Subject: Two-axis Cartesian robot for dispensing and small assembly cells

We build benchtop cells that dispense and place small parts. We need a two-axis linear Cartesian robot for them, 1,000 a year. Both axes are horizontal and at right angles, with strokes of 500 mm below and 400 mm above. The tool weighs 5 kg and sits on top of the upper axis.

Each axis must reach 1.3 m/s, and the full 500 mm may take 0.7 s at most. Cells run two shifts, with up to one long move a second. We need 0.02 mm repeatability. Without tool and plugs, the robot must stay within 950 x 850 x 250 mm throughout its travel, and weigh under 25 kg.

Our bed has two rows of six M6 clearance holes, 100 mm apart along each row, with the rows 98 mm apart. Two 6 mm dowels stand 400 mm apart on one row. Our tool plate has four M6 screws on 70 x 53 mm, the 70 along the upper axis, and two 5 mm dowels 53 mm apart on its cross centreline.

The cabinet has room only for the controller and the mains distribution. One 230 V single-phase cord and one control cord, ending in an M12 x 1 connector, may run to the robot. Rated motor power is limited to 300 W for both axes together.

The cells are dry, indoors and guarded. Electrical enclosures need IP20. An emergency stop cuts the mains, and each axis must then halt within 150 mm. Running into an end at full speed with the tool fitted must do no damage. After power returns, the robot must know its position without a homing run. Greasing must be possible without taking the axes apart.

Please send us a proposal.

The designer's answer:

**What has to move**

The lower axis, X, sets the drive size because it carries the whole upper axis, Y. I estimate 10 kg for its carriage, the joint and Y. With the 5 kg tool that makes 15 kg. The turning screw and rotor add the equivalent of about 6 kg, so I drive 21 kg.

At 10 m/s² and 1.3 m/s, 500 mm takes 0.5/1.3 + 1.3/10 = 0.51 s. The force is 21 x 10 = 210 N, plus about 20 N of friction. Y moves about 8 kg and needs some 90 N.

**Screw or belt, and which lead**

A belt would be light and fast. But a 25 mm steel-cord belt has a stiffness of roughly 1,000 N/mm at this length, so 20 N of friction moves it 0.02 mm. That is the whole repeatability allowance. I take preloaded ball screws, 16 mm on X and 12 mm on Y.

A 10 mm lead would need 7,800 rpm at 1.3 m/s. The X screw has about 650 mm between bearings and whirls near 6,000 rpm. A 20 mm lead needs 3,900 rpm, and I rate both axes at 4,350 rpm, or 1,450 mm/s. That is about 73% of critical speed on either screw.

The 300 W divides into a 200 W motor on X and a 100 W motor on Y. At 90% efficiency, X gives 0.64 x 2π x 0.9/0.02 = 180 N rated and about 540 N peak. Y gives 90 N and about 270 N. With one long move a second, X averages about 110 N rms, so it isn't thermally limited.

Each motor sits in line with its screw behind a disc coupling. Folding it back beside the screw would shorten the robot, but would add a belt, and the in-line length fits the limit.

**Where Y crosses X**

Y could be held at one end, leaving the bed open, or at its middle. At its middle, the stroke takes the tool no more than 206 mm from the centre of the joint, or 166 mm from the nearest row of screws. The Y base alone has a second moment of about 130,000 mm⁴. Its sag is 50 x 166³/(3 x 69,000 x 130,000) = 0.0085 mm. Held at its end, Y would overhang more than twice as far and sag over ten times as much. I cross it at the middle.

A 120 x 100 x 12 mm plate joins the axes, with dowels into both. Squareness starts at the guides: each rail lies against a shoulder of its base, and one row of blocks lies against a shoulder of the carriage.

The tool and the Y motor end together put about 20 N m on the X guides. X has two 15 mm rails 71 mm apart, so each block takes about 20/0.071/2 = 140 N from this, against a static rating above 10 kN. Acceleration and preload come on top. The nut lies between the rails. The same arrangement on Y would make it 125 mm wide like X, and X would have to carry it. Y gets one wide, low rail of 33 mm with two blocks, and its nut lies above them. That keeps Y to 85 x 66 mm.

**Getting two axes onto two cords**

With no room in the cabinet, the servo amplifiers ride on the robot. Putting both on X would send Y's motor and encoder leads through the moving loop. I put each amplifier on its own motor housing, so only a mains cord and a control cord flex. The price is that X carries Y's amplifier.

The cords leave the X housing, lie in a trough behind X, and pass through an energy chain of 38 mm radius to the underside of Y. They are 6 mm thick, so the bend is just over six diameters. Many chain cords ask for 7.5 or more, so I must find cords rated for this radius, or enlarge the chain's, before release. Their life needs a test.

Both amplifiers are identical: 145 x 124 mm, with ten cooling fins and no fan. Inside are a power board, its module pressed to the finned roof, and a control board. Lead loops allow 80 mm of lift with the plugs in.

**Stopping and remembering**

An emergency stop takes away the mains and the amplifiers' enable signal, so the motors can't be driven to a halt. A relay in each amplifier drops out and shorts its motor through resistors. Absolute encoders, each with a 3.6 V cell, keep the position.

At each end, two urethane bumpers take what is left. X at top speed holds 0.5 x 21 x 1.45² = 22 J. I estimate that its pair absorbs 27 J in 7.5 mm. Travel between bumpers is 506 mm on X and 411 mm on Y, so both strokes end short of them.

**Making a thousand**

The bases, covers and carriages keep one section along their length, so I extrude them. The bases and covers are 6063-T6, the carriages 6061-T6. Rail seats and block faces are then milled, because extruded faces aren't accurate enough to align guides.

The end blocks carry the bearing bores and are milled from 6061-T6 plate. The motor mounts are sawn from square bar and bored. Retainers and collars are turned in C45 steel.

The motor housings and amplifier cases combine thin walls, bosses and fins, which suits die casting in A380. The housings have about 1° of draft and the cases 1.8°. One case serves both axes, so its die makes 2,000 a year. The end caps are moulded in ABS with 2.5 mm walls. The amplifier floors, the Y housing floor and the trough are laser-cut 5052-H32. Gaskets, wipers and labels are die-cut.

I buy the motors, screws, guides, bearings, couplings, bumpers, connectors, cordsets and chain.

**The bearings and the order of building**

A matched angular-contact pair holds each screw at its motor end. At the far end a plain ball bearing slides in its bore, so the screw can grow. The nut has 0.3 mm of float in its carriage, and the far block has no dowels. The nut is tightened with the carriage run up to the motor end, the far block with it run up to the far end, so the screw sets both places.

Rails and blocks go on the base first, then the carriage and screw. The side covers and motor block follow, then the bearings, far block, coupling and motor. The top cover, housing and amplifier close the module. Y is built as a unit and bolted down from above, and the cords are laid last.

Angled nipples on the guide blocks can be reached through the carriage slots, as can the Y nut's. The X nut is greased through a hole under the end cap, so four screws come out first.

**Against the brief**

- Strokes of 500 and 400 mm: met, with 3 and 5.5 mm of overtravel at each end.
- Speed: met, 1,450 mm/s. The 500 mm move: met by calculation, 0.51 s.
- 5 kg tool and duty: the thrust is met by calculation, within rated and peak values. The life of the guides and screws has to be calculated; it and the warmth of the fanless amplifiers are to be tested.
- Repeatability of 0.02 mm: to be tested. One encoder step is 20/65,536 = 0.0003 mm, so friction and warmth will decide it.
- Envelope: met, about 833 x 729 x 221 mm of the 950 x 850 x 250 allowed, with the chain loop at its farthest.
- Mass: to be weighed. I estimate 18.5 to 21 kg, under the 25 allowed.
- 230 V, 300 W, two cords and the M12 x 1 connector: met.
- Bed and tool patterns: met by the hole positions. The dowel fit is open: the two 6 mm holes for the bed's dowels and the two 5 mm holes for the tool's are all round and at nominal size, so one of each pair must become a slot and the fits need tolerances.
- IP20: met by the amplifiers and motor housings. The carriage slots are open, so small parts can fall in and fingers must be kept out. The robot relies on your guard.
- Emergency stop within 150 mm: to be tested. I estimate 90 mm on X; Y's distance is still to be worked out.
- Running into an end: to be tested. With the motor still pushing, X brings 22 + 540 x 0.0075 = 26 J, too near the estimated 27 J, so its bumpers must grow or be proved by their force curve. Y's pair and the shock on the guides need their own sums.
- Position after power loss: met while the cell has charge, about 1.2 Ah/50 µA = 24,000 h without power.
- Greasing: met, with the X end cap removed for its nut.

Neither axis has a holding brake, so this robot must not be mounted with an axis upright.

design.py (build123d, millimetres) builds the pieces and their assembly, and ends with product, the parts list, where each made piece names the folder of its shop programs. Its other words: bodies: what moves as one, the first standing still; joins: how the copies of a body hold; joints: a tree, each at 0 in the pose drawn; stops: copies that meet at the end of a range; couples: gears, screws, belts and cables; cables: drawn only; order: each copy with the way it comes from, and how far; show: about six seconds of the product at work; stands: false if it is held, hung or bolted down; mounted: what a wall, door or bench holds; carries: the load of its use; yearly: how many are made in a year; spec: the ratings, loads, sizes and flows of such a product; drives: what moves each axis; tools: tool points with their payload; unit: two parts of one bought reducer or screw. Part 1 of 3:

FILE: design.py
"""Two-axis Cartesian robot: two crossed ball-screw modules, each with its servo amplifier on its motor housing.

A module's frame: x along it from the outer face of the motor block, y across from its middle, z up from its underside.
An amplifier's frame: x along the fins toward the end that overhangs, z up from the rim of its case.
"""

import math
from collections import defaultdict
from functools import cache
from types import SimpleNamespace as Sizes

from build123d import *


UP, DOWN, AHEAD, BACK, LEFT, RIGHT = (0, 0, 1), (0, 0, -1), (1, 0, 0), (-1, 0, 0), (0, 1, 0), (0, -1, 0)
LOW = (Align.CENTER, Align.CENTER, Align.MIN)
HIGH = (Align.CENTER, Align.CENTER, Align.MAX)
PITCH = {3: 0.5, 4: 0.7, 5: 0.8, 6: 1, 8: 1.25, 16: 1.5, 20: 1.5}
TAP_DRILL = {3: 2.5, 4: 3.3, 5: 4.2, 6: 5, 8: 6.8, 16: 14.5, 20: 18.5}
CLEAR = {3: 3.4, 4: 4.5, 5: 5.5, 6: 6.6, 8: 9}
COUNTERBORE = {3: 6.5, 4: 7.6, 5: 9.5, 6: 11, 8: 14}
LEAD_IN = 0.5
PILOT_PLAY = 0.02  # comes off the shaft of each pilot
DOWEL_TIGHT, DOWEL_FREE = 0.02, 0.02  # the hole that keeps a dowel is reamed so much under size, the one that lifts off it so much over


def both(*points):
    """Each point (y, z) and its mirror image across the module."""
    return [(side * y, z) for y, z in points for side in (1, -1)]


def row(count, pitch, middle=0):
    return [middle + pitch * (k - (count - 1) / 2) for k in range(count)]


def circle_of(diameter, angles, z=0):
    return [(diameter / 2 * math.cos(math.radians(a)), z + diameter / 2 * math.sin(math.radians(a))) for a in angles]


# ---- Sizes that both modules share
LEAD = 20  # of both ball screws
TOP_SPEED = 1450  # mm/s, at 4350 rpm
MOTOR_BLOCK_T = 20
BLOCK_GRIP = 7  # of an end block under the heads of its screws
WALL = 9  # of a base
SEAM_GAP, GROOVE_W, GROOVE_DEEP, GROOVE_LAND = 3, 2.6, 3, 2.4  # the side cover's tongue stands in this groove
T_MOUTH, T_LIP, T_WIDE, T_DEEP = 3.4, 1.8, 7, 4.8  # T-slot for M3 square nuts
T_ENTRY, T_ENTRY_AT = 8, 6  # where the nuts go in
SEAM_ENTRY = 7  # the round place over it, where the seam widens
SIDE_WALL, TOP_WALL, COVER_LIP, COVER_PLAY = 1.8, 2, 7, 0.3
SLOT_PLAY = 1  # each side of a carriage rib
RAIL_FREE = 0.5  # a rail lies against one shoulder of its base, and a row of guide blocks against one of the carriage
NUT_FLOAT = 0.3  # all round a ball nut, which is screwed tight where its screw puts it
DOWEL, DOWEL_L, DOWEL_Z, DOWEL_OUT = 4, 16, 5, 4  # from the motor block into the base and the housing
FOOT_SCREW, FOOT_DOWEL, FOOT_DOWEL_L = 6, 6, 20  # in the underside of a base
BEARING_AT, BEARING_W, COLLAR_L, RETAINER_T, LOCK_NUT_T = 1.5, 8, 4.5, 6, 8  # the fixed end of a screw
RETAINER_GAP = 0.7  # under its flange, so that its screws clamp the outer rings of a matched pair (ISO 492), which may be 0.25 narrow each
DRIVE_END, DRIVE_L, COUPLING_AT = -26, 14, -14
FAR_BEARING_AT = 2  # inside the end block
# Before anything hard meets, a pair of bumpers gives 7.5 mm on X and 7 mm on Y, and stops its axis from top speed with the payload.
# Every stop and trip of an amplifier brakes its motor, so they only get what is left.
BUMPER_THREAD, BUMPER_STUD, BUMPER_BULGE = 4, 6, 3
NIPPLE_LEAN, NIPPLE_KNEE, NIPPLE_HEAD = 45, 3, 5  # an angled nipple looks up through a carriage slot
RETAINER_THREAD, MOTOR_THREAD, HOUSING_THREAD, CAP_THREAD, WIPER_THREAD = 8, 11, 12, 7, 7  # depths of tapped holes
MOUNT_R, MOUNT_SEAT, RETAINER_EDGE, COLLAR_PLAY = 2, 11, 0.3, 0.1
WIPER_T, WIPER_SCREW = 4, 4
WIPER_SLEEVE_D, WIPER_SET = 6, 3.5  # the screw pulls up on a sleeve, and squeezes the rubber by an eighth
CAP_WALL, CAP_DRAFT, CAP_SCREW, CAP_BOSS = 2.5, 1.5, 3, 10
SOCKET_THREAD, SOCKET_SEAT, EARTH_SCREW, EARTH_SEAT = 20, 24, 4, 9.5
DIAGONALS = (45, 135, 225, 315)

X = Sizes(
    tag="X", w=125, h=82, length=645, end_t=20, cap_t=10, shoulder=68, top=50.5, blend=6, seam=40, slot_z=10,
    stroke=500, carriage_at=352, carriage_l=116, rib_l=116, rib_y=37.5, rib_w=14, rib_top=85, wiper_h=28,
    port=5, port_l=20, port_y=58, port_z=(27, 51), notch_w=10,  # screws that hold the end blocks; the side ones lie open
    cover_screw=4, cover_screw_y=18, ledge_l=16, ledge_w=46, ledge_t=9,
    housing_holes=both((51.5, 10), (51.5, 58)), housing_screw=6, housing_screw_l=140, housing_seat=-129.5, cap_holes=both((49, 12), (47, 64)),
    relief=0.5,  # under the blocks and the cap, so that only the base lies on the machine's bed
    # the drive train
    axis_z=38, floor_screw=(19, 6.5), dowel_y=35.5, housing_dowels=both((48.4, 76.9)), bumper=Sizes(d=15, h=18, sink=6.5, at=(37.5, 48), grams=5),
    rail=Sizes(w=15, h=15, waist=11, length=640, holes=11, pitch=60, rows=(0,), ys=(-35.5, 35.5), seat=10, shoulder=3, screw=4, screw_l=16, hole=4.5, head=7.5, sink=5.3, grams=930),
    guide=Sizes(w=34, h=28, gap=4.3, length=61.4, steel=39.4, xs=(-31, 31), holes=both((13, 13), (13, -13)), port=6, aim=0, shoulder=5, screw=4, screw_l=14, deep=5, grip=10, grams=180),
    nut=Sizes(d=28, body=32, flange=48, t=10, flats=34, pcd=38, turn=90, screw=4, screw_l=20, seat=43, notch=37, grams=190),
    screw=Sizes(d=16, journal=12, drive=10, grams=1010), boss=Sizes(w=35, under=22, over=22, way=20),
    bearing=Sizes(name="7001", d=28, shoulder=23, collar=16.5, lock_nut=22, grams=22),
    far=Sizes(name="6000", bore=10, d=26, w=8, groove=9.6, clip=1),
    retainer=Sizes(d=50, pcd=39, screw=4, screw_l=12), coupling=Sizes(d=34, length=32, grams=65),
    mount=Sizes(length=58, slot_l=32, slot_w=30),
    motor=Sizes(watts=200, rated=0.64, peak=1.9, square=60, length=70, flange=7, pilot=50, pilot_l=3, pcd=70, screw=5, screw_l=75, shaft=14, shaft_l=30, turn=0, grams=800, shaft_grams=60),
    face=Sizes(screw=8, x=50, deep=14, dowel=FOOT_DOWEL - DOWEL_TIGHT),
)
Y = Sizes(
    tag="Y", w=85, h=66, length=555, end_t=13, cap_t=8, shoulder=58, top=36.5, blend=4, seam=38, slot_z=9,
    stroke=400, carriage_at=297.5, carriage_l=118, rib_l=100, rib_y=26.5, rib_w=11, rib_top=69, wiper_h=12,
    port=4, port_l=16, port_y=37.5, port_z=(24, 47), notch_w=0,
    cover_screw=3, cover_screw_y=8, ledge_l=10, ledge_w=26, ledge_t=6,
    cap_holes=both((33, 13), (30, 55)), relief=0,
    # the drive train and the housing's screws
    housing_holes=[(27, 50), (-27, 53), (-29, 14)], housing_screw=4, housing_screw_l=14, housing_seat=-3.2,
    axis_z=42, floor_screw=(22, 5), dowel_y=30, housing_dowels=[(27, 14), (-27, 43)], bumper=Sizes(d=10, h=13, sink=0, at=(26.5, 33), grams=2),
    rail=Sizes(w=33, h=9.3, waist=29.5, length=550, holes=14, pitch=40, rows=(-9, 9), ys=(0,), seat=7.5, shoulder=2, screw=4, screw_l=10, hole=4.5, head=7.5, sink=5.3, grams=1210),
    guide=Sizes(w=50, h=17, gap=2.5, length=50.6, steel=35, xs=(-25.5, 25.5), holes=both((14.5, 7.5), (14.5, -7.5)), port=4, aim=32, shoulder=3, screw=4, screw_l=10, deep=5, grip=6, grams=120),
    nut=Sizes(d=24, body=40, flange=40, t=10, flats=26, pcd=32, turn=0, aim=28, screw=3, screw_l=16, seat=47.5, notch=41, grams=155),
    screw=Sizes(d=12, journal=10, drive=8, grams=490), boss=Sizes(over=14, way=15),
    bearing=Sizes(name="7000", d=26, shoulder=21, collar=14.5, lock_nut=18, grams=19),
    far=Sizes(name="608", bore=8, d=22, w=7, groove=7.6, clip=0.8),
    retainer=Sizes(d=38, pcd=32, screw=3, screw_l=12), coupling=Sizes(d=26, length=28, grams=35),
    mount=Sizes(length=53, slot_l=28, slot_w=20),
    motor=Sizes(watts=100, rated=0.32, peak=0.95, square=40, length=68, flange=5, pilot=30, pilot_l=2.5, pcd=46, screw=4, screw_l=65, shaft=8, shaft_l=25, turn=90, grams=400, shaft_grams=18),
    face=Sizes(screw=6, x=35, deep=12, dowel=5),
)
for m in (X, Y):
    m.middle = MOTOR_BLOCK_T + m.length / 2
    m.end = MOTOR_BLOCK_T + m.length + m.end_t
    m.travel = m.length - m.carriage_l - 2 * (m.bumper.h - m.bumper.sink)  # the stroke and its overtravel
    m.base_h = m.seam - SEAM_GAP / 2
    m.guide_top = m.rail.seat + m.guide.h
    m.slot_in, m.slot_out = m.rib_y - m.rib_w / 2 - SLOT_PLAY, m.rib_y + m.rib_w / 2 + SLOT_PLAY
    m.wiper_z = m.rib_top - 0.5 - m.wiper_h + 6.5  # its screw
    m.rail_holes = [(x, y + dy) for y in m.rail.ys for dy in m.rail.rows for x in row(m.rail.holes, m.rail.pitch, m.middle)]
    m.guide_holes = [(x + dx, y + dy) for y in m.rail.ys for x in m.guide.xs for dy, dx in m.guide.holes]
    m.base_ports = both((m.port_y, m.port_z[0]), m.floor_screw)
    m.cover_ports = both((m.port_y, m.port_z[1]))
    m.dowels = both((m.dowel_y, DOWEL_Z))
    m.cover_holes = [(x, y) for x in row(2, m.length - m.ledge_l, m.middle) for y in row(2, 2 * m.cover_screw_y)]
    m.nut_holes = circle_of(m.nut.pcd, [m.nut.turn + a for a in (30, 150, 210, 330)], m.axis_z)
    m.retainer_holes = circle_of(m.retainer.pcd, (0, 90, 180, 270))
    m.motor_holes = circle_of(m.motor.pcd, DIAGONALS)
    m.face_holes = [(x, y) for x in row(2, 2 * m.face.x) for y in row(2, 2 * m.rib_y)]
    m.face_dowels = [(0, y) for y in row(2, 2 * m.rib_y)]
X_FLOOR, X_VALLEY = 6, 12  # thickness and half width of the floor under the screw
X.pockets = {  # diameter, depth and places in the blocks at both ends
    "a bumper": (X.bumper.d + BUMPER_BULGE, X.bumper.sink, both(X.bumper.at)), "a wiper's screw": (10, 3, both((X.rib_y, X.wiper_z))),
    "a grease nipple": (10, 10, both((X.rail.ys[-1], X.guide_top - X.guide.port + 1)))}
Y.pockets = {}
GUN_HOLE, GUN_AT = 8.5, (0, X.axis_z + X.nut.pcd / 2)  # under the X end cap, in line with the nut's nipple
GUN_RELIEF = 16  # in the end of the Y carriage, over the guide block's nipple
TYPE_LABEL = (24, 82, 23, 32)  # x and z on the side of the Y base

# ---- The crossing
PLATE_L, PLATE_W, PLATE_T, PLATE_R = 120, 100, 12, 3
Y_REACH = 292  # from the middle of X to the Y motor housing
PLATE_SCREWS = [(x, y) for x in row(2, 58) for y in row(2, 80)]  # into Y from below
PLATE_DOWELS = [(x, 0) for x in row(2, 58)]
PLATE_SINK = {8: 8.2, 6: 6.5}
Y_Z = X.rib_top + PLATE_T
X.feet = [(x, y) for x in row(6, 100, X.middle) for y in row(2, 98)]
X.foot_dowels = [(x, -49) for x in row(2, 400, X.middle)]
Y.feet = [(Y_REACH - y, x) for x, y in PLATE_SCREWS]
Y.foot_dowels = [(Y_REACH - y, x) for x, y in PLATE_DOWELS]
X.foot_dowel, Y.foot_dowel = FOOT_DOWEL, FOOT_DOWEL + DOWEL_FREE

# ---- Two cordsets run in an energy chain behind X
SHEET_T, SHEET_R, SHEET_CORNER = 2, 2, 3
CABLE_D, CABLE_PITCH, CABLE_Y = 6, 7, 87.5
TROUGH_FROM, TROUGH_TO, TROUGH_W, TROUGH_Z, TROUGH_BACK, TROUGH_FRONT = 30, 680, 50, 3, 28, 17
TROUGH_SCREWS = [(x, 20) for x in row(5, 140, X.middle)]
CHAIN = Sizes(w=23, h=15, inside=16, radius=38, pitch=20, links=22)  # its crossbars open, so that the cords are laid in with their plugs on
CHAIN_END = Sizes(length=25, cheek=14, foot=2.5, axis=8, holes=[(-7, y) for y in row(2, 31)])  # the first link begins at x = 0
CHAIN_Z, STUD_HOLE, STUD_L = TROUGH_Z + SHEET_T + CHAIN_END.axis, 3, 10
MOVING_END_X, LOOP_X = X.carriage_at + 30, 530  # the loop rolls half as far as the carriage, and keeps 45 or more from the cords' ties
FIXED_END_X = round(2 * LOOP_X - MOVING_END_X + math.pi * CHAIN.radius - CHAIN.links * CHAIN.pitch)
CHAIN_STUDS = [(FIXED_END_X + x, CABLE_Y + y) for x, y in CHAIN_END.holes]
CLIP_AT, CLIP_EAR = (135, -17.5), 11.5  # under the Y base
Y.cord_screws = [(Y_REACH - CABLE_Y - y, MOVING_END_X - X.carriage_at + x) for x, y in CHAIN_END.holes] + [(CLIP_AT[0], CLIP_AT[1] + CLIP_EAR)]
M12 = Sizes(d=12, reach=8, cup=8.7, insert=8.4, thread=16, hole=16.2, flange=20, flange_t=4, tail=15, cups=4, body=15, straight=44, elbow=19, arm=31)  # IEC 61076-2-101 and -111
CONTACTS = {"Mains": (1.5, circle_of(5.8, (45, 135, 270))), "Control": (0.8, [(0, 0), *circle_of(5.5, range(0, 315, 45))])}  # S and A coded: neither fits the other

# ---- Amplifier
AMP_L, AMP_W, AMP_H, AMP_R, AMP_WALL, AMP_DRAFT = 145, 124, 46, 5, 3, 1.8
FINS, FIN_PITCH, FIN_H, FIN_ROOT, FIN_TIP, FIN_L, FIN_RAKE = 10, 10.4, 10, 4, 2.8, 120, 4
AMP_SCREW, AMP_SEAT, AMP_COLUMN = 4, 40, 9.6
AMP_THREAD, SMALL_THREAD = 9, 7.5  # depths of the M4 and M3 holes in the castings
AMP_HOLES = [(x, y) for x in (-62, 22) for y in row(2, 109)]
FLOOR_T, GASKET_T, GASKET_SET, WASHER_D = 1.5, 1, 0.8, 9  # the screws pull up on washers that lie in the gasket, and squeeze it by a fifth
GASKET_OPENING = (-64, 66, -47, 47)
FLOOR_WINDOWS = [(22, 56, 4, 44), (32, 64, -46, -2)]  # for the plugs
PANEL, RATING_PLATE, FILM_T = (-8, 54, 3, 43), (-55, -14, 4, 29), 0.5  # y and z on the overhanging end
LENSES = {"Power lens": (36, 29, 8), "Status lens": (43, 16, 5)}  # y, z, hole
BOARD_T, BOARD_L, BOARD_W, BOARD_R, BOARD_HOLE = 1.6, 132, 94, 3, 3.2
PILLARS = [(-60, 7), (-60, 41), (60, 7), (60, 24)]  # the last leaves room for the lamps
BOARD_SCREWS = [(x, -41) for x in row(2, 120)]
SHORT_PILLAR, LONG_PILLAR, CONTROL_EDGE = 10, 20, 1
CONTROL_Z = SHORT_PILLAR + BOARD_T  # the back of each board; their parts hang down
POWER_Z = CONTROL_Z + LONG_PILLAR + BOARD_T
SERVICE_LIFT = 80  # the loops in its leads let it be lifted so far with its plugs in
IPM_X, IPM_Y, IPM_L, IPM_W, IPM_T, IPM_PITCH = -29, 1.5 * FIN_PITCH, 44.4, 22, 5.4, 38.5  # power module, SDIP-25L
IPM_HOLES = [(x, IPM_Y) for x in row(2, IPM_PITCH, IPM_X)]
IPM_SEAT, PAD_T, IPM_ACCESS = 42, 0.5, 6.5
BRAKE_X, BRAKE_Y, BRAKE_W, BRAKE_L, BRAKE_T, BRAKE_TAB = -55, -2.5 * FIN_PITCH, 15.9, 20.9, 5, 6.15  # braking resistor, TO-247, by its hole
BRAKE_PITCH, BRAKE_REACH = 10.9, 18.5  # its leads
HOT_HOLES = IPM_HOLES + [(BRAKE_X, BRAKE_Y)]
LINK_AT, LINK_PINS, CELL_X, CELL_D, CELL_L = (27, 42), 10, 8, 14.5, 25
PLUGS = {  # poles, pitch, the header's width and height, the plug's thickness, how far it and its pull tab stand out, the pole with the coding key
    "Mains": Sizes(poles=3, pitch=5.08, w=8.6, h=12, thick=15, out=10, tab=22, code=2, z=POWER_Z, at={"mains": (46, -33)}),  # MSTB 2.5
    "Motor": Sizes(poles=4, pitch=5.08, w=8.6, h=12, thick=15, out=10, tab=22, code=1, z=POWER_Z, at={"motor": (46, -9)}),
    "Supply": Sizes(poles=8, pitch=2.5, w=5.8, h=7, thick=5.8, out=3, tab=0, code=None, z=CONTROL_Z, at={"control in": (44, 33), "control out": (44, 22)}),  # JST XH
    "Signal": Sizes(poles=6, pitch=2.5, w=5.8, h=7, thick=5.8, out=3, tab=0, code=None, z=CONTROL_Z, at={"encoder": (46, 11)}),
    "Cell": Sizes(poles=2, pitch=2, w=4.5, h=6, thick=4.5, out=2, tab=0, code=None, z=CONTROL_Z, at={"cell": (29, 11)}),  # JST PH, which fits none of the others
}

# ---- Motor housings
DRAFT, CORE_DRAFT, SLIDE_DRAFT, ROOT_R = 1, 1.2, 0.8, 0.6
SHUT_OFF, SHUT_OFF_LIP = 3, 3  # the lean at which the halves of a die shut on each other, and the width of the lip that gives it
XH = Sizes(length=136, r=5, wall=2.6, back=4.2, chamfer=(5, 6), h=94, riser=(-130, -11, -49.5, 60), riser_wall=3.5, boss=15, boss_t=3, rib=(45, 2, 6.8),
           box=(-135, -7, 40, 93.5), box_z=25, box_wall=4, port_wall=5.5, box_floor=3, sill=66, amp=(-70.5, 18), amp_turn=90,
           socket=(76, 54), earth=(76, 36), face=-134,
           relief=1,  # it hangs on the motor block, clear of the machine's bed
           ports=dict(zip(("Mains outlet", "Control outlet", "Control inlet"), [(77, z) for z in row(3, 22.5, 60)])), port_face=-8)  # the ports
YH = Sizes(length=133, stock=1.5, side=-103.5, r=4, wall=3, front=3.5, deck=2.7, chamfer=7, h=Y.h, notch=(21.2, 63), notch_flare=1.5, opening=(-111, -14, -97, 35.5),
           boss=8, boss_h=11, key_hole=8, plug_seat=(12, -130.9), posts=[(x, y) for x in (-32, -100) for y in (-97, 36)], post=7, amp=(-62.5, -30), amp_turn=-90,
           socket=(-77, 30), earth=(-77, 13), face=0,
           ports={"Mains": (-50, 27, 0), "Control": (-80, 27, 35)}, land_cutter=14, lands=[(23.5, 30.5, 54), (-32.5, -23.5, 57)])  # the ports (x, y, turn) and lands (y to y, z)
X.housing, Y.housing = XH, YH
for m in (X, Y):
    m.amp_at = Location((*m.housing.amp, m.housing.h + GASKET_SET + FLOOR_T), (0, 0, m.housing.amp_turn))
    m.amp_holes = [tuple((m.amp_at * Pos(x, y)).position)[:2] for x, y in AMP_HOLES]


# ---- Sketches and holes that many pieces use
def outline(corners, radius=0):
    """A face from its corners (u, v) or (u, v, radius)."""
    with BuildSketch() as face:
        turn = sum(a[0] * b[1] - a[1] * b[0] for a, b in zip(corners, corners[1:] + corners[:1]))
        Polygon(*[c[:2] for c in (corners if turn > 0 else corners[::-1])], align=None)
        rounds = defaultdict(list)
        for c in corners:
            rounds[c[2] if len(c) > 2 else radius].append((c[0], c[1], 0))
        for r, points in rounds.items():
            if r:
                fillet([face.vertices().sort_by_distance(p)[0] for p in points], r)
    return face.sketch


def mirrored(half):
    return half + [(-c[0], *c[1:]) for c in half[::-1]]


def frame(u0, u1, v0, v1, radius=0):
    return outline([(u0, v0), (u1, v0), (u1, v1), (u0, v1)], radius)


def facing(way, points):
    """Places whose z points out of a face."""
    return [Plane(p, z_dir=way).location for p in points]


def on_end(way, x, points):
    return facing(way, [(x, y, z) for y, z in points])


def on_top(way, z, points):
    return facing(way, [(x, y, z) for x, y in points])


@cache
def turned(*profile):
    """A solid of revolution about z from its corners (radius, z)."""
    with BuildPart() as solid:
        revolve(Plane.XZ * outline(list(profile)), Axis.Z)
    return solid.part


def pilot_depth(d, deep):
    return deep + 3.5 * PITCH[d]


def tapped(d, deep):
    """A blind tapped hole, with its tap drill's hole and point."""
    r, end = TAP_DRILL[d] / 2, pilot_depth(d, deep)
    return turned((0, 1), (d / 2, 1), (d / 2, -deep), (r, -deep), (r, -end), (0, -end - 0.6 * r))


def drilled(d, deep):
    return turned((0, 0), (d / 2, 0), (d / 2, -deep), (0, -deep - 0.3 * d))


def reamed(d, deep):
    """A blind reamed hole, with its drill's hole and point."""
    r = round(d - 0.2, 1) / 2
    return turned((0, 0), (d / 2, 0), (d / 2, -deep), (r, -deep), (r, -deep - 1), (0, -deep - 1 - 0.6 * r))


def seat(d, deep):
    """A bore with its lead-in."""
    return turned((0, 0), (d / 2 + LEAD_IN, 0), (d / 2, -LEAD_IN), (d / 2, -deep), (0, -deep))


def module_outline(m):
    return outline(mirrored([(m.w / 2, m.relief, 2), (m.w / 2, m.shoulder, m.blend), (m.top, m.h, m.blend)]))


# ---- Extruded pieces; stock is what the die leaves on the faces that are milled
def base_section(m, stock=0):
    side, z, top, seat_z = m.w / 2, m.slot_z, m.base_h, m.rail.seat + stock
    groove_out, groove_in = side - GROOVE_LAND, side - GROOVE_LAND - GROOVE_W
    outer = [(side, -stock, 1), (side, z - T_MOUTH / 2), (side - T_LIP, z - T_MOUTH / 2), (side - T_LIP, z - T_WIDE / 2), (side - T_DEEP, z - T_WIDE / 2),
             (side - T_DEEP, z + T_WIDE / 2), (side - T_LIP, z + T_WIDE / 2), (side - T_LIP, z + T_MOUTH / 2), (side, z + T_MOUTH / 2),
             (side, top), (groove_out, top), (groove_out, top - GROOVE_DEEP), (groove_in, top - GROOVE_DEEP), (groove_in, top)]
    shoulder_z, sharp = m.rail.seat + m.rail.shoulder, 0.4 if stock else 0
    if m is X:  # two rail seats, each with a shoulder on its inner side
        shoulder_y, edge = m.rail.ys[1] - m.rail.w / 2 + stock, m.rail.ys[1] + m.rail.w / 2
        inner = [(side - WALL, top), (side - WALL, m.rail.seat - 1, 1.5), (edge + 1, m.rail.seat - 1, 0), (edge + 1, seat_z, sharp), (shoulder_y, seat_z, sharp),
                 (shoulder_y, shoulder_z, sharp), (X_VALLEY + 4, shoulder_z, 2), (X_VALLEY, X_FLOOR, 2)]
    else:  # the seat of one wide rail
        shoulder_y = m.rail.w / 2 - stock
        inner = [(side - WALL, top), (side - WALL, shoulder_z, 1), (shoulder_y, shoulder_z, sharp), (shoulder_y, seat_z, sharp)]
    with BuildSketch() as section:
        add(outline(mirrored(outer + inner), 0.4))
        if m is Y and not stock:
            add(frame(0, shoulder_y + RAIL_FREE, seat_z, top), mode=Mode.SUBTRACT)
    return section.sketch


def entries(m, way, z, middle):
    """Places near both ends of one side."""
    return [(x, way[1] * m.w / 2, z) for x in row(2, m.length - 2 * T_ENTRY_AT, middle)]


def base(m):
    ends = ((BACK, MOTOR_BLOCK_T), (AHEAD, MOTOR_BLOCK_T + m.length))
    with BuildPart() as body:
        extrude(Plane.YZ.offset(MOTOR_BLOCK_T) * base_section(m), m.length)
        with Locations(*on_top(UP, m.rail.seat, m.rail_holes)):
            Hole(m.rail.screw / 2, m.rail.seat + 0.5)
        for places, d in ((m.feet, FOOT_SCREW), (m.foot_dowels, m.foot_dowel)):
            with Locations(*on_top(DOWN, 0, places)):
                Cylinder(d / 2, 11, align=HIGH, mode=Mode.SUBTRACT)
        for way, x in ends:
            with Locations(*on_end(way, x, m.base_ports)):
                add(tapped(m.port, m.port_l - BLOCK_GRIP + 1.5), mode=Mode.SUBTRACT)
        with Locations(*on_end(BACK, MOTOR_BLOCK_T, m.dowels)):
            add(drilled(DOWEL - DOWEL_TIGHT, DOWEL_L / 2 + 1), mode=Mode.SUBTRACT)
        for way in (LEFT, RIGHT):
            with Locations(*facing(way, entries(m, way, m.slot_z, m.middle))):
                add(drilled(T_ENTRY, T_DEEP), mode=Mode.SUBTRACT)
            with Locations(*facing(way, entries(m, way, m.seam, m.middle))):
                add(drilled(SEAM_ENTRY, GROOVE_LAND), mode=Mode.SUBTRACT)
        if m is X:
            with Locations(*facing(LEFT, [(x, m.w / 2, z) for x, z in TROUGH_SCREWS])):
                Cylinder(2, WALL + 1, align=HIGH, mode=Mode.SUBTRACT)
        else:
            with Locations(*on_top(DOWN, 0, m.cord_screws)):
                Cylinder(1.5, 11, align=HIGH, mode=Mode.SUBTRACT)
    return body.part


def side_cover_section(m):
    side, t, top = m.w / 2, SIDE_WALL, m.h - 1
    lean = math.atan2(side - m.top, m.h - m.shoulder)
    crest = m.top + math.tan(lean)
    tongue_out, tongue_in, foot = side - GROOVE_LAND - 0.3, side - GROOVE_LAND - GROOVE_W + 0.3, m.base_h - GROOVE_DEEP + 0.5
    port_z, boss = m.port_z[1], m.port / 2 + 2
    with BuildSketch() as section:
        add(outline([(tongue_in, foot), (tongue_out, foot), (tongue_out, m.seam + SEAM_GAP / 2), (side, m.seam + SEAM_GAP / 2), (side, m.shoulder, m.blend), (crest, top, m.blend),
                     (m.slot_out, top, 1), (m.slot_out, m.h - COVER_LIP), (m.slot_out + t, m.h - COVER_LIP), (m.slot_out + t, top - t),
                     (crest - t * math.tan(math.pi / 4 - lean / 2), top - t, m.blend - t - 0.2), (side - t, m.shoulder - t * math.tan(lean / 2), m.blend - t),
                     (side - t, port_z + boss, 1), (m.port_y - boss, port_z + boss, boss - 1), (m.port_y - boss, port_z - boss, 2), (tongue_in, port_z - boss, 1)], 0.4))
        with Locations((m.port_y, port_z)):  # screw port
            Circle(TAP_DRILL[m.port] / 2, mode=Mode.SUBTRACT)
    return section.sketch


def side_cover(m):
    with BuildPart() as cover:
        extrude(Plane.YZ * side_cover_section(m), m.length / 2, both=True)
        for way in (BACK, AHEAD):
            with Locations(*on_end(way, way[0] * m.length / 2, m.cover_ports[:1])):
                Cylinder(m.port / 2, m.port_l - BLOCK_GRIP + 1.5, align=HIGH, mode=Mode.SUBTRACT)
        with Locations(*facing(LEFT, entries(m, LEFT, m.seam, 0))):
            add(drilled(SEAM_ENTRY, GROOVE_LAND), mode=Mode.SUBTRACT)
    return cover.part


def top_cover_section(m):
    edge, t, lip = m.slot_in, TOP_WALL, m.h - COVER_LIP
    return outline(mirrored([(edge, m.h, 5), (edge, lip, 0.6), (edge - t, lip, 0.6), (edge - t, m.h - t, 5 - t)]))


def top_cover(m):
    with BuildPart() as cover:
        extrude(Plane.YZ.offset(m.middle) * top_cover_section(m), m.length / 2 - COVER_PLAY, both=True)
        with Locations(*on_top(UP, m.h, m.cover_holes)):
            Hole(CLEAR[m.cover_screw] / 2)
    return cover.part


def carriage_section(m, stock=0):
    foot, shoulder, sharp = m.guide_top - stock, m.guide_top - m.guide.shoulder, 0.4 if stock else 0
    rib_in, rib_out, deck = m.rib_y - m.rib_w / 2, m.rib_y + m.rib_w / 2, m.axis_z + m.boss.over
    rib = [(rib_out, m.rib_top + stock, sharp), (rib_in, m.rib_top + stock, sharp)]
    with BuildSketch() as section:
        if m is X:  # the nut lies between the rails, and a wing on each row of guide blocks; the shoulder on one row sets Y square to X
            boss, keel, wing, wing_top = m.boss.w / 2, m.axis_z - m.boss.under, m.rail.ys[1] + m.guide.w / 2, m.guide_top + m.guide.grip
            add(outline(mirrored([(boss, keel, 5), (boss, foot, sharp), (wing, foot, sharp), (wing, wing_top), (rib_out, wing_top), *rib, (rib_in, wing_top, 1.5),
                                  (boss, wing_top, 1), (boss, deck, 5)]), 0.4))
            add(frame(0, wing - m.guide.w + stock, shoulder, wing_top - 1))
        else:  # the nut lies over the guide blocks, which lie against one of two lips
            lip = m.guide.w / 2 - stock
            add(outline(mirrored([(lip, foot, sharp), (lip, shoulder, sharp), (rib_out, shoulder, 1), *rib, (rib_in, deck, 0.4)])))
            if not stock:
                add(frame(0, lip + RAIL_FREE, shoulder, foot), mode=Mode.SUBTRACT)
        with Locations((0, m.axis_z)):
            Circle(m.boss.way / 2, mode=Mode.SUBTRACT)
    return section.sketch


def carriage(m):
    half, nut = m.carriage_l / 2, m.nut
    with BuildPart() as slide:
        extrude(Plane.YZ * carriage_section(m), half, both=True)
        with Locations((nut.seat, 0, 0)):  # the nut's flange lies in a notch
            Box(half, nut.notch, m.h, align=(Align.MIN, Align.CENTER, Align.MIN), mode=Mode.SUBTRACT)
        if m is Y:
            with Locations(*[(x, 0, m.axis_z + m.boss.over) for x in row(2, m.rib_l + half)]):  # the ribs stop short of the ends
                Box(half, m.w, m.h, align=LOW, mode=Mode.SUBTRACT)
            with Locations((-half, 0, m.axis_z)):
                Cylinder(GUN_RELIEF / 2, m.axis_z, align=HIGH, mode=Mode.SUBTRACT)
            with Locations(*on_top(UP, m.guide_top + m.guide.grip, m.guide_holes)):
                Cylinder(COUNTERBORE[m.guide.screw] / 2, m.h, align=LOW, mode=Mode.SUBTRACT)
        with Locations(*on_top(UP, m.guide_top + m.guide.grip, m.guide_holes)):
            Cylinder(CLEAR[m.guide.screw] / 2, m.guide.grip, align=HIGH, mode=Mode.SUBTRACT)
        with Locations(*on_end(AHEAD, nut.seat, [(0, m.axis_z)])):
            add(seat(nut.d + 2 * NUT_FLOAT, nut.body + 1), mode=Mode.SUBTRACT)
        with Locations(*on_end(AHEAD, nut.seat, m.nut_holes)):
            add(tapped(nut.screw, nut.screw_l - nut.t + 1.5), mode=Mode.SUBTRACT)
        with Locations(*on_top(UP, m.rib_top, m.face_holes)):
            add(tapped(m.face.screw, m.face.deep), mode=Mode.SUBTRACT)
        with Locations(*on_top(UP, m.rib_top, m.face_dowels)):
            add(reamed(m.face.dowel, FOOT_DOWEL_L / 2), mode=Mode.SUBTRACT)
        for way in (BACK, AHEAD):
            with Locations(*on_end(way, way[0] * m.rib_l / 2, both((m.rib_y, m.wiper_z)))):
                add(tapped(WIPER_SCREW, WIPER_THREAD), mode=Mode.SUBTRACT)
    return slide.part


# ---- Milled and turned pieces
def ledge_outline(m):
    return frame(-m.ledge_w / 2, m.ledge_w / 2, m.h - TOP_WALL - m.ledge_t, m.h - TOP_WALL, 1.5)


def block_blank(m, t):
    """What the blocks at both ends have in common; the outer face lies on x = 0."""
    sink = t - BLOCK_GRIP
    with BuildPart() as block:
        extrude(Plane.YZ * module_outline(m), t)
        extrude(Plane.YZ.offset(t) * ledge_outline(m), m.ledge_l)  # carries the top cover
        with Locations(*[(t + m.ledge_l / 2, y, m.h) for y in row(2, 2 * m.cover_screw_y)]):
            Hole(m.cover_screw / 2)
        with Locations(*on_end(BACK, 0, m.base_ports + m.cover_ports)):
            CounterBoreHole(CLEAR[m.port] / 2, COUNTERBORE[m.port] / 2, sink)
        if m.notch_w:
            with BuildSketch(Plane.YZ):
                with Locations(*both(*[(m.port_y + m.notch_w / 2, z) for z in m.port_z])):
                    SlotCenterToCenter(m.notch_w, m.notch_w)
            extrude(amount=sink, mode=Mode.SUBTRACT)
        with Locations(*on_end(AHEAD, t, both(m.bumper.at))):
            Hole(BUMPER_THREAD / 2)
        for d, deep, places in m.pockets.values():
            with Locations(*on_end(AHEAD, t, places)):
                Cylinder(d / 2, deep, align=HIGH, mode=Mode.SUBTRACT)
    return block.part


def motor_block(m):
    with BuildPart() as block:
        add(block_blank(m, MOTOR_BLOCK_T))
        with Locations(*on_end(BACK, 0, [(0, m.axis_z)])):  # seat of the bearing pair
            add(seat(m.bearing.d, BEARING_AT + 2 * BEARING_W), mode=Mode.SUBTRACT)
            Hole(m.bearing.shoulder / 2)
        for holes, d, deep in ((m.retainer_holes, m.retainer.screw, RETAINER_THREAD), (m.motor_holes, m.motor.screw, MOTOR_THREAD)):
            with Locations(*on_end(BACK, 0, [(y, m.axis_z + z) for y, z in holes])):
                add(tapped(d, deep), mode=Mode.SUBTRACT)
        with Locations(*on_end(BACK, 0, m.housing_holes)):
            add(tapped(m.housing_screw, HOUSING_THREAD), mode=Mode.SUBTRACT)
        with Locations(*on_end(BACK, 0, m.dowels)):
            Hole((DOWEL + DOWEL_FREE) / 2)
        with Locations(*on_end(BACK, 0, m.housing_dowels)):
            add(reamed(DOWEL - DOWEL_TIGHT, DOWEL_L - DOWEL_OUT), mode=Mode.SUBTRACT)
    return block.part


def end_block(m):  # without dowels: it is screwed tight where the ball screw puts it
    with BuildPart() as block:
        add(block_blank(m, m.end_t))
        with Locations(*on_end(BACK, 0, [(0, m.axis_z)])):  # the far bearing slides in it
            add(seat(m.far.d, m.end_t), mode=Mode.SUBTRACT)
        with Locations(*on_end(BACK, 0, m.cap_holes)):
            add(tapped(CAP_SCREW, CAP_THREAD), mode=Mode.SUBTRACT)
        if m is X:
            with Locations(*on_end(BACK, 0, [GUN_AT])):
                Hole(GUN_HOLE / 2)
    return block.part


def mount_outline(m):
    half = m.motor.square / 2
    return frame(-half, half, -half, half, MOUNT_R)


def mount_window(m):
    middle = -COUPLING_AT + m.coupling.length / 2
    return frame(-m.mount.slot_w / 2, m.mount.slot_w / 2, middle - m.mount.slot_l / 2, middle + m.mount.slot_l / 2, 5.5)


def motor_mount(m):  # z runs from the motor block to the motor
    with BuildPart() as mount:
        extrude(mount_outline(m), m.mount.length)
        with Locations((0, 0, m.mount.length)):
            add(seat(m.motor.pilot, m.mount.length), mode=Mode.SUBTRACT)
            with Locations(*m.motor_holes):
                Hole(CLEAR[m.motor.screw] / 2)
        with Locations(*facing(DOWN, [(0, 0, 0)])):  # centres on the retainer
            add(seat(m.retainer.d, MOUNT_SEAT), mode=Mode.SUBTRACT)
        extrude(Plane.XZ * mount_window(m), -m.motor.square, mode=Mode.SUBTRACT)  # for the key on the coupling's screws
    return mount.part


def retainer_profile(m):
    bore, spigot, rim, c = m.bearing.shoulder / 2, (m.bearing.d - PILOT_PLAY) / 2, (m.retainer.d - PILOT_PLAY) / 2, RETAINER_EDGE
    nose = -BEARING_AT - RETAINER_GAP
    return [(bore, nose), (spigot - c, nose), (spigot, nose + c), (spigot, 0), (rim, 0), (rim, RETAINER_T - LEAD_IN), (rim - LEAD_IN, RETAINER_T), (bore, RETAINER_T)]


def retainer(m):
    with BuildPart() as ring:
        revolve(Plane.XZ * outline(retainer_profile(m)), Axis.Z)
        with Locations(*on_top(UP, RETAINER_T, m.retainer_holes)):
            Hole(CLEAR[m.retainer.screw] / 2)
    return ring.part


def collar(m):
    with BuildPart() as ring:
        Cylinder(m.bearing.collar / 2, COLLAR_L, align=LOW)
        Hole((m.screw.journal + COLLAR_PLAY) / 2)
    return ring.part


def plate_outline():
    return frame(-PLATE_L / 2, PLATE_L / 2, -PLATE_W / 2, PLATE_W / 2, PLATE_R)


def make_joining_plate():
    with BuildPart() as plate:
        extrude(plate_outline(), PLATE_T)
        with Locations(*on_top(UP, PLATE_T, X.face_holes)):
            CounterBoreHole(CLEAR[8] / 2, COUNTERBORE[8] / 2, PLATE_SINK[8])
        with Locations(*on_top(DOWN, 0, PLATE_SCREWS)):
            CounterBoreHole(CLEAR[6] / 2, COUNTERBORE[6] / 2, PLATE_SINK[6])
        with Locations(*on_top(UP, PLATE_T, X.face_dowels)):
            Hole((FOOT_DOWEL + DOWEL_FREE) / 2)
        with Locations(*on_top(UP, PLATE_T, PLATE_DOWELS)):
            Hole((FOOT_DOWEL - DOWEL_TIGHT) / 2)
    return plate.part


# ---- Moulded and die-cast pieces: each is its skin less the room that the core leaves
def cap_skin(m):
    with BuildPart() as skin:
        extrude(module_outline(m), m.cap_t, taper=CAP_DRAFT)
        fillet(skin.edges().group_by(Axis.Z)[-1], 1.5)
        with Locations(*on_top(UP, CAP_WALL, m.cap_holes)):
            Cone(COUNTERBORE[CAP_SCREW] / 2, COUNTERBORE[CAP_SCREW] / 2 + 0.25, m.cap_t, align=LOW, mode=Mode.SUBTRACT)
        fillet(skin.edges(Select.LAST).group_by(Axis.Z)[0], 0.45)
        with Locations(*on_top(UP, CAP_WALL, m.cap_holes)):
            Cone(CLEAR[CAP_SCREW] / 2, CLEAR[CAP_SCREW] / 2 + 0.1, CAP_WALL, align=HIGH, mode=Mode.SUBTRACT)
    return skin.part


def cap_room(m):
    deep, inset = m.cap_t - CAP_WALL, CAP_WALL
    lean = math.atan2(m.w / 2 - m.top, m.h - m.shoulder)
    inner = mirrored([(m.w / 2 - inset, m.relief + inset, 1.5), (m.w / 2 - inset, m.shoulder - inset * math.tan(lean / 2), 2), (m.top - inset * math.tan(math.pi / 4 - lean / 2), m.h - inset, 2)])
    with BuildPart() as room:
        extrude(outline(inner), deep, taper=CAP_DRAFT)
        with Locations(*m.cap_holes):
            Cone(CAP_BOSS / 2, CAP_BOSS / 2 + 0.2, deep, align=LOW, mode=Mode.SUBTRACT)
        fillet(room.edges().group_by(Axis.Z)[-1], 0.6)
    return room.part


def end_cap(m):
    with BuildPart() as cap:
        add(cap_skin(m))
        add(cap_room(m), mode=Mode.SUBTRACT)
    return cap.part


def amp_outline(inset=0):
    return frame(inset - AMP_L / 2, AMP_L / 2 - inset, inset - AMP_W / 2, AMP_W / 2 - inset, AMP_R)


@cache
def amp_skin():
    top = AMP_H + FIN_H
    with BuildPart() as fins:
        with BuildSketch(Plane.YZ):
            with Locations(*[(y, 0) for y in row(FINS, FIN_PITCH)]):
                add(outline(mirrored([(FIN_ROOT / 2 + 1.5, AMP_H - 1), (FIN_ROOT / 2 + 1.5, AMP_H), (FIN_ROOT / 2, AMP_H, 1), (FIN_TIP / 2, top, 0.8)])))
        extrude(amount=FIN_L / 2 + 1, both=True)
        extrude(Plane.XZ * outline(mirrored([(FIN_L / 2, AMP_H - 1), (FIN_L / 2, AMP_H), (FIN_L / 2 - FIN_RAKE, top + 1)])), AMP_W, both=True, mode=Mode.INTERSECT)
    with BuildPart() as skin:
        extrude(amp_outline(), AMP_H, taper=AMP_DRAFT)
        fillet(skin.edges().group_by(Axis.Z)[-1], 1.5)
        add(fins.part)
        with Locations(*on_top(UP, AMP_H, HOT_HOLES)):  # bosses for the screws of the power module and the braking resistor
            Cone(3.8, 3.3, FIN_H, align=LOW)
        with Locations(*on_top(UP, AMP_SEAT, AMP_HOLES)):
            Cone(COUNTERBORE[AMP_SCREW] / 2, COUNTERBORE[AMP_SCREW] / 2 + 0.45, 7, align=LOW, mode=Mode.SUBTRACT)
    return skin.part


def walled(corners, lobes, d, inset):
    """The plan of a room from its corners (x0, x1, y0, y1), with bosses that stand out of its walls along x."""
    x0, x1, y0, y1 = [v + way * inset for v, way in zip(corners, (1, -1, 1, -1))]
    plan, d, flare = [], d + 2 * inset, 3 - inset
    for wall, way in ((y0, 1), (y1, -1)):
        start, end = (x0, x1)[::way]
        side = [(start, wall, flare), (end, wall, flare)]
        for x, y in sorted((p for p in lobes if (p[1] - (y0 + y1) / 2) * way < 0), reverse=way < 0):
            tip = y + way * d / 2
            boss = [(x - way * d / 2, wall, flare), (x - way * d / 2, tip, d / 2 - 1), (x + way * d / 2, tip, d / 2 - 1), (x + way * d / 2, wall, flare)]
            if abs(x - start) < d:  # it fills the corner
                side[:1] = [(start, tip, flare), *boss[2:]]
            elif abs(x - end) < d:
                side[-1:] = [*boss[:2], (end, tip, flare)]
            else:
                side[-1:-1] = boss
        plan += side
    return outline(plan)


def flared(d, tall):
    """A drafted boss with its tip at the origin, blended into the wall at its root."""
    return turned((0, 0), (d / 2, 0), (d / 2 + 0.5, tall - 0.8), (d / 2 + 1.3, tall), (0, tall))


def drafted_room(corners, lobes, d, floor, roof, draft):
    with BuildPart() as room:
        loft([Plane.XY.offset(z) * walled(corners, lobes, d, (z - floor) * math.tan(math.radians(draft))) for z in (floor, roof)], ruled=True)
        fillet(room.edges().group_by(Axis.Z)[-1], 1)
    return room.part


@cache
def amp_room(stock=0):
    roof, x, y = AMP_H - AMP_WALL, AMP_L / 2 - AMP_WALL, AMP_W / 2 - AMP_WALL
    with BuildPart() as room:
        add(drafted_room((-x, x, -y, y), AMP_HOLES, AMP_COLUMN, 0, roof, AMP_DRAFT))
        with Locations(*AMP_HOLES):
            Cone(CLEAR[AMP_SCREW] / 2 + 1.1, CLEAR[AMP_SCREW] / 2, AMP_SEAT, align=LOW)
        with Locations(*on_top(UP, POWER_Z, PILLARS + BOARD_SCREWS)):
            add(flared(6.4, roof - POWER_Z), mode=Mode.SUBTRACT)
        for x, y, long, wide in ((IPM_X, IPM_Y, IPM_L, IPM_W), (BRAKE_X, BRAKE_Y + BRAKE_L / 2 - BRAKE_TAB, BRAKE_W, BRAKE_L)):
            pad = frame(*row(2, long + 4, x), *row(2, wide + 4, y), 4)
            extrude(Plane.XY.offset(roof) * pad, IPM_SEAT - stock - roof, taper=45, mode=Mode.SUBTRACT)
    return room.part


def amp_end(y, z):
    """A place on the overhanging end of the case, which leans by its draft."""
    lean = math.radians(AMP_DRAFT)
    return Plane((AMP_L / 2 - z * math.tan(lean), y, z), x_dir=LEFT, z_dir=(math.cos(lean), 0, math.sin(lean))).location


def make_amp_case():
    with BuildPart() as case:
        add(amp_skin())
        add(amp_room(), mode=Mode.SUBTRACT)
        with Locations(*on_top(DOWN, POWER_Z, PILLARS + BOARD_SCREWS)):
            add(tapped(3, SMALL_THREAD), mode=Mode.SUBTRACT)
        with Locations(*on_top(DOWN, IPM_SEAT, HOT_HOLES)):
            add(tapped(3, SMALL_THREAD), mode=Mode.SUBTRACT)
        for y, z, d in LENSES.values():
            with Locations(amp_end(y, z)):
                Cylinder(d / 2, 2 * AMP_WALL + 1, mode=Mode.SUBTRACT)
    return case.part


@cache
def x_housing_skin():
    h, parting = XH, Plane.XY.offset(X.shoulder)
    plan = outline([(-h.length, -X.w / 2, h.r), (10, -X.w / 2), (10, X.w / 2), (-h.length, X.w / 2, h.r)])
    run, rise = h.chamfer
    with BuildPart() as shoulders:
        extrude(parting * plan, X.h - X.shoulder, taper=DRAFT)
        extrude(Plane.YZ * outline(mirrored([(X.w / 2, X.shoulder), (X.top, X.h, X.blend)])), -h.length - 1, mode=Mode.INTERSECT)
        extrude(Plane.XZ * outline([(-h.length - run, X.h - 2 * rise), (-h.length + 2 * run, X.h + rise), (-h.length - run, X.h + rise)]), X.w, both=True, mode=Mode.SUBTRACT)
    with BuildPart() as riser:
        extrude(Plane.XY.offset(h.h) * frame(*h.riser, h.r), X.h - 5 - h.h, taper=-1.5 * DRAFT)  # lifts the amplifier above the module's top
        extrude(parting * frame(*h.box, h.r), h.h - X.shoulder, taper=DRAFT)  # the connector box
        extrude(parting * frame(*h.box, h.r), h.box_z - X.shoulder, taper=DRAFT)
    with BuildPart() as skin:
        extrude(parting * plan, h.relief - X.shoulder, taper=DRAFT)
        fillet(skin.edges().group_by(Axis.Z)[0].sort_by(Axis.X)[:-1], 2)
        split(bisect_by=Plane.YZ, keep=Keep.BOTTOM)
        add(shoulders.part)
        add(riser.part)
        fillet(skin.edges(Select.NEW), ROOT_R)
    return skin.part


@cache
def x_housing_tunnel():  # a slide forms the motor's room from the front; the upper corners of its mouth hang on the motor block's dowels
    h, t = XH, XH.wall
    floor_y = X.w / 2 - t - X.shoulder * math.tan(math.radians(DRAFT))
    mouth = outline(mirrored([(floor_y, h.relief + t), (X.w / 2 - t, X.shoulder - 1), (X.top - 1.3, X.h - t)]), 4)
    (tip, thick, beside), (low, high) = h.rib, sorted({z for y, z in X.housing_holes})
    with BuildPart() as ribs:  # with the walls they make a strut round each long screw, from its head to the motor block
        for y, z in both(*[((tip + X.w / 2) / 2, z) for z in (low + beside, high - beside, high + beside)]):
            extrude(Plane.YZ * frame(*row(2, X.w / 2 - tip, y), *row(2, thick, z), 0.8), -h.length, taper=-SLIDE_DRAFT)
    with BuildPart() as tunnel:
        extrude(Plane.YZ * mouth, h.back - h.length, taper=SLIDE_DRAFT)
        fillet(tunnel.edges().group_by(Axis.X)[0], 1.5)
        add(ribs.part, mode=Mode.SUBTRACT)
        fillet(tunnel.edges(Select.NEW), ROOT_R)
        with Locations(*on_end(BACK, X.housing_seat + h.boss_t, X.housing_holes)):
            add(flared(h.boss, X.housing_seat + h.boss_t + h.length - h.back), mode=Mode.SUBTRACT)
    return tunnel.part


@cache
def x_housing_wells():  # the core forms the openings under the amplifier from above
    h, rim = XH, Plane.XY.offset(XH.h)
    x0, x1, y0 = h.riser[0] + h.riser_wall, h.riser[1] - h.riser_wall, h.riser[2] + h.riser_wall
    (in0, in1), (near, far) = sorted({round(x, 1) for x, y in X.amp_holes}), sorted({round(y, 1) for x, y in X.amp_holes})
    in0, in1, near, far, box_y = in0 + 4.5, in1 - 4.5, near + 4.5, far - 4.5, far + 4.5
    hatch = [(in0, y0), (in1, y0), (in1, near, 3), (x1, near, 2), (x1, far, 2), (in1, far, 3), (in1, h.riser[3]), (in0, h.riser[3]), (in0, far, 3), (x0, far, 2), (x0, near, 2), (in0, near, 3)]
    with BuildPart() as wells:
        extrude(rim * frame(h.box[0] + h.box_wall, h.box[1] - h.port_wall, box_y, h.box[3] - h.box_wall - 0.5, 3), h.box_z + h.box_floor - h.h, taper=CORE_DRAFT)
        extrude(Plane.YZ * outline([(0, 0), (X.w / 2 + 0.5, 0), (X.w / 2 - 1, h.sill, 1), (0, h.sill)]), -h.length, mode=Mode.SUBTRACT)
        fillet(wells.edges().group_by(Axis.Z)[0], 1.2)
        extrude(rim * outline(hatch, 2.5), X.shoulder + 2 - h.h, taper=2.5 * DRAFT)
    return wells.part


def make_x_housing():
    h = XH
    with BuildPart() as housing:
        add(x_housing_skin())
        add(x_housing_tunnel(), mode=Mode.SUBTRACT)
        add(x_housing_wells(), mode=Mode.SUBTRACT)
        with Locations(*on_end(BACK, X.housing_seat, X.housing_holes)):
            Cylinder(COUNTERBORE[X.housing_screw] / 2, 10, align=LOW, mode=Mode.SUBTRACT)
            Cylinder(CLEAR[X.housing_screw] / 2, h.boss_t + 1, align=HIGH, mode=Mode.SUBTRACT)
        for way, x, places, face, thread in ((BACK, h.face, [h.socket], SOCKET_SEAT, SOCKET_THREAD), (BACK, h.face, [h.earth], EARTH_SEAT, EARTH_SCREW),
                                             (AHEAD, h.port_face, h.ports.values(), M12.flange + 1, M12.thread)):
            with Locations(*on_end(way, x, places)):
                Cylinder(face / 2, 5, align=LOW, mode=Mode.SUBTRACT)
                Cylinder(thread / 2, 8, align=HIGH, mode=Mode.SUBTRACT)
        with Locations(*on_top(UP, h.h, X.amp_holes)):
            add(tapped(AMP_SCREW, AMP_THREAD), mode=Mode.SUBTRACT)
    return housing.part


def back_chamfer(x, z, size):
    return Plane.XZ * outline([(x - size, z - 2 * size), (x + 2 * size, z + size), (x - size, z + size)])


@cache
def y_housing_skin():
    """As cast: the front wall carries stock, with a steeper lip beside the notch where the die shuts, and is milled square to x = 0."""
    h, (half, top) = YH, YH.notch
    run, fall = [(top - FLOOR_T) * math.tan(math.radians(a)) for a in (SHUT_OFF, DRAFT)]
    crest, edge = h.stock - fall + run, half + h.notch_flare + SHUT_OFF_LIP
    lip = outline([(crest - run, -edge - 2 * run), (crest, -edge), (crest, edge), (crest - run, edge + 2 * run)])
    with BuildPart() as skin:
        extrude(Plane.XY.offset(FLOOR_T) * frame(-h.length, h.stock, h.side, Y.w / 2, h.r), h.h - FLOOR_T, taper=DRAFT)
        loft([Pos(0, 0, FLOOR_T) * lip, Pos(-run, 0, top) * lip], ruled=True)
        extrude(back_chamfer(1 - h.length, h.h, h.chamfer), -2 * h.side, both=True, mode=Mode.SUBTRACT)
        extrude(Plane.XY.offset(h.h) * frame(*h.opening, 4), -h.deck, taper=4, mode=Mode.SUBTRACT)  # under the amplifier
    return skin.part


@cache
def y_housing_room():
    h, roof = YH, YH.h - YH.deck
    half, top = h.notch
    notch = mirrored([(half + h.notch_flare, FLOOR_T), (half, top, 2)])
    with BuildPart() as room:
        add(drafted_room((h.wall - h.length, -h.front, h.side + h.wall, Y.w / 2 - h.wall), h.posts, h.post, FLOOR_T, roof, CORE_DRAFT))
        extrude(back_chamfer(1 + h.wall - h.length, roof, h.chamfer - 1.5), -2 * h.side, both=True, mode=Mode.SUBTRACT)
        extrude(Plane.YZ.offset(-h.front - 2) * outline(notch), 10)  # it drops over the motor mount
        with Locations(*on_top(UP, h.h - h.boss_h, Y.amp_holes)):
            add(flared(h.boss, h.boss_h - h.deck), mode=Mode.SUBTRACT)
    return room.part

def make_y_housing():
    h = YH
    with BuildPart() as housing:
        add(y_housing_skin())
        add(y_housing_room(), mode=Mode.SUBTRACT)
        split(bisect_by=Plane.YZ, keep=Keep.BOTTOM)
        with Locations(*on_end(AHEAD, h.face, Y.housing_holes)):  # the front wall is screwed to the motor block from inside
            Cylinder(CLEAR[Y.housing_screw] / 2, h.front + 2, align=HIGH, mode=Mode.SUBTRACT)
        with Locations(*on_end(AHEAD, h.face, Y.housing_dowels)):
            Cylinder((DOWEL + DOWEL_FREE) / 2, h.front + 2, align=HIGH, mode=Mode.SUBTRACT)
        for y0, y1, top in h.lands:  # square seats for the screws' heads
            with BuildSketch():
                with Locations((Y.housing_seat - h.land_cutter / 2, (y0 + y1) / 2)):
                    SlotCenterToCenter(y1 - y0, h.land_cutter, rotation=90)
            extrude(amount=top, mode=Mode.SUBTRACT)
        with Locations(*on_end(BACK, h.plug_seat[1], Y.housing_holes)):  # plugged holes that pass a screw on its driver
            Cylinder(h.plug_seat[0] / 2, 5, align=LOW, mode=Mode.SUBTRACT)
            Cylinder(h.key_hole / 2, 5, align=HIGH, mode=Mode.SUBTRACT)
        for at, thread in ((h.socket, SOCKET_THREAD), (h.earth, EARTH_SCREW)):
            with Locations(*on_end(AHEAD, h.face, [at])):
                Cylinder(thread / 2, 8, align=HIGH, mode=Mode.SUBTRACT)
        with Locations(*on_top(UP, h.h, Y.amp_holes)):
            Cylinder(AMP_SCREW / 2, h.boss_h, align=HIGH, mode=Mode.SUBTRACT)
        with Locations(*on_top(DOWN, FLOOR_T, h.posts)):
            add(tapped(3, SMALL_THREAD), mode=Mode.SUBTRACT)
    return housing.part


# ---- Flat pieces
def flat(face, t, holes=()):
    """A sheet with round holes (diameter, places)."""
    with BuildPart() as sheet:
        extrude(face, t)
        for d, places in holes:
            with Locations(*on_top(UP, t, places)):
                Hole(d / 2)
    return sheet.part


def make_y_housing_floor():
    return flat(frame(-YH.length, -0.3, YH.side, Y.w / 2, YH.r), FLOOR_T, [(CLEAR[3], YH.posts), (M12.hole, [(x, y) for x, y, turn in YH.ports.values()])])


def make_amp_floor():
    with BuildSketch() as face:
        add(amp_outline())
        for window in FLOOR_WINDOWS:
            add(frame(*window, 3), mode=Mode.SUBTRACT)
    return flat(face.sketch, FLOOR_T, [(CLEAR[AMP_SCREW], AMP_HOLES), (CLEAR[3], PILLARS)])


def make_amp_gasket():
    with BuildSketch() as face:
        add(amp_outline())
        add(frame(*GASKET_OPENING, 3), mode=Mode.SUBTRACT)
    return flat(face.sketch, GASKET_T, [(WASHER_D - 0.4, AMP_HOLES)])


def make_status_panel():
    return flat(frame(*PANEL, 1.5), FILM_T, [(d + 1, [(y, z / math.cos(math.radians(AMP_DRAFT)))]) for y, z, d in LENSES.values()])


def make_rating_plate():
    return flat(frame(*RATING_PLATE, 1.5), FILM_T)


def make_type_label():
    return flat(frame(*TYPE_LABEL, 1.5), FILM_T)


def wiper(m):
    half = (m.slot_out - m.slot_in) / 2 - 0.3
    return flat(frame(-half, half, -6.5, m.wiper_h - 6.5, 1.5), WIPER_T, [(WIPER_SLEEVE_D, [(0, 0)])])


def bent_section(points):
    """A strip of sheet along a middle line with square bends."""
    with BuildSketch() as section:
        with BuildLine():
            FilletPolyline(*points, radius=SHEET_R + SHEET_T / 2)
        trace(line_width=SHEET_T)
    return section.sketch


def make_cable_trough():
    t, near, far = SHEET_T / 2, X.w / 2, X.w / 2 + TROUGH_W
    with BuildPart() as trough:
        section = bent_section([(near + t, TROUGH_BACK), (near + t, TROUGH_Z + t), (far - t, TROUGH_Z + t), (far - t, TROUGH_FRONT)])
        extrude(Plane.YZ.offset(TROUGH_FROM) * section, TROUGH_TO - TROUGH_FROM, dir=AHEAD)
        fillet(trough.edges().filter_by(Axis.Y).filter_by_position(Axis.Z, TROUGH_FRONT - 1, TROUGH_BACK + 1), SHEET_CORNER)
        with Locations(*facing(LEFT, [(x, near + SHEET_T, z) for x, z in TROUGH_SCREWS])):
            Cylinder(CLEAR[4] / 2, SHEET_T, align=HIGH, mode=Mode.SUBTRACT)
        with Locations(*on_top(UP, TROUGH_Z + SHEET_T, CHAIN_STUDS)):
            Hole(STUD_HOLE / 2)
    return trough.part


def flipped(points):
    return [(x, -y) for x, y in points]


def make_power_board():  # lies parts down
    return flat(frame(-BOARD_L / 2, BOARD_L / 2, -BOARD_W / 2, BOARD_W / 2, BOARD_R), BOARD_T, [(BOARD_HOLE, flipped(PILLARS + BOARD_SCREWS)), (IPM_ACCESS, flipped(HOT_HOLES))])


def make_control_board():  # lies parts down, under half of the power board
    return flat(frame(-BOARD_L / 2, BOARD_L / 2, -BOARD_W / 2, -CONTROL_EDGE, BOARD_R), BOARD_T, [(BOARD_HOLE, flipped(PILLARS))])


# ---- The made pieces in their two sizes
def make_x_base():
    return base(X)


def make_y_base():
    return base(Y)


def make_x_side_cover():
    return side_cover(X)


def make_y_side_cover():
    return side_cover(Y)


def make_x_top_cover():
    return top_cover(X)


def make_y_top_cover():
    return top_cover(Y)


def make_x_carriage():
    return carriage(X)


def make_y_carriage():
    return carriage(Y)


def make_x_motor_block():
    return motor_block(X)


def make_y_motor_block():
    return motor_block(Y)


def make_x_end_block():
    return end_block(X)


def make_y_end_block():
    return end_block(Y)


def make_x_end_cap():
    return end_cap(X)


def make_y_end_cap():
    return end_cap(Y)


def make_x_motor_mount():
    return motor_mount(X)


def make_y_motor_mount():
    return motor_mount(Y)


def make_x_retainer():
    return retainer(X)


def make_y_retainer():
    return retainer(Y)


def make_x_collar():
    return collar(X)


def make_y_collar():
    return collar(Y)


def make_x_wiper():
    return wiper(X)


def make_y_wiper():
    return wiper(Y)


def screw(d, length, head, key, key_deep):
    """head: its corners (radius, z) from the bearing face up."""
    tip = min(0.12 * d, 0.6)
    with BuildPart() as part:
        add(turned((0, -length), (d / 2 - tip, -length), (d / 2, tip - length), (d / 2, 0), *head, (0, head[-1][1])))
        with BuildSketch(Plane.XY.offset(head[-1][1])):
            RegularPolygon(key / 2, 6, major_radius=False)
        extrude(amount=-key_deep, mode=Mode.SUBTRACT)
    return part.part


@cache
def cap_screw(d, length):  # ISO 4762
    r, key = {3: (2.75, 2.5), 4: (3.5, 3), 5: (4.25, 4), 6: (5, 5), 8: (6.5, 6)}[d]
    return screw(d, length, [(r, 0), (r, 0.9 * d), (0.9 * r, d)], key, 0.55 * d)


@cache
def button_screw(d, length):  # ISO 7380
    r, k, key = 0.95 * d, 0.55 * d, {3: 2, 4: 2.5}[d]
    return screw(d, length, [(r, 0), (r, 0.15 * k), (0.9 * r, 0.4 * k), (0.7 * r, 0.75 * k), (0.42 * r, k)], key, 0.6 * k)


def hex_nut(d, flats, t):  # ISO 4032
    with BuildPart() as nut:
        with BuildSketch():
            RegularPolygon(flats / 2, 6, major_radius=False)
            Circle(d / 2, mode=Mode.SUBTRACT)
        extrude(amount=t)
    return nut.part


def stop_nut():  # ISO 10511 M3
    with BuildPart() as nut:
        add(hex_nut(3, 5.5, 2.4))
        add(turned((1.5, 2.4), (2.6, 2.4), (2.2, 4), (1.5, 4)))
    return nut.part


def ring(bore, d, t):  # washers and sleeves
    return turned((bore / 2, 0), (d / 2, 0), (d / 2, t), (bore / 2, t))


LUG_T, LOCK_WASHER_T = 0.8, 0.9


def lock_washer():  # DIN 127 B M4, pulled flat
    with BuildPart() as washer:
        add(ring(4.1, 7.6, LOCK_WASHER_T))
        Box(5, 0.4, 3, align=(Align.MIN, Align.CENTER, Align.CENTER), mode=Mode.SUBTRACT)
    return washer.part


def pin(d, length):  # dowels ISO 2338, and self-clinching studs
    c = 0.1 * d
    return turned((0, 0), (d / 2 - c, 0), (d / 2, c), (d / 2, length - c), (d / 2 - c, length), (0, length))


def rail_section(rail, play=0):
    w, n, h = rail.w / 2 + play, rail.waist / 2 + play, rail.h
    return outline(mirrored([(w, -play), (w, 0.45 * h), (n, 0.58 * h), (n, 0.68 * h), (w, 0.8 * h), (w, 0.95 * h + play), (w - 0.05 * h, h + play)]))


def profile_rail(m):
    with BuildPart() as rail:
        extrude(Plane.YZ * rail_section(m.rail), m.rail.length / 2, both=True)
        with Locations(*[(x, y, m.rail.h) for x in row(m.rail.holes, m.rail.pitch) for y in m.rail.rows]):
            CounterBoreHole(m.rail.hole / 2, m.rail.head / 2, m.rail.sink)
    return rail.part


def guide_block(m):
    g = m.guide
    with BuildPart() as block:
        with Locations((0, 0, g.gap)):
            Box(g.steel, g.w, g.h - g.gap, align=LOW)
            chamfer(block.edges().filter_by(Axis.X).group_by(Axis.Z)[-1], 0.5)
            Box(g.length - 3, g.w - 1, g.h - g.gap - 1, align=LOW)  # ball-return caps
            Box(g.length, g.w - 2, g.h - g.gap - 2, align=LOW)  # end seals
        extrude(Plane.YZ * rail_section(m.rail, 0.15), g.length, both=True, mode=Mode.SUBTRACT)
        with Locations(*[(x, y, g.h) for y, x in g.holes]):
            Cylinder(g.screw / 2, g.deep, align=HIGH, mode=Mode.SUBTRACT)
        with Locations(*facing(AHEAD, [(g.length / 2, 0, g.h - g.port)])):
            Cylinder(1.5, 5, align=HIGH, mode=Mode.SUBTRACT)
    return block.part


THREAD_FROM = BEARING_AT + 2 * BEARING_W + COLLAR_L
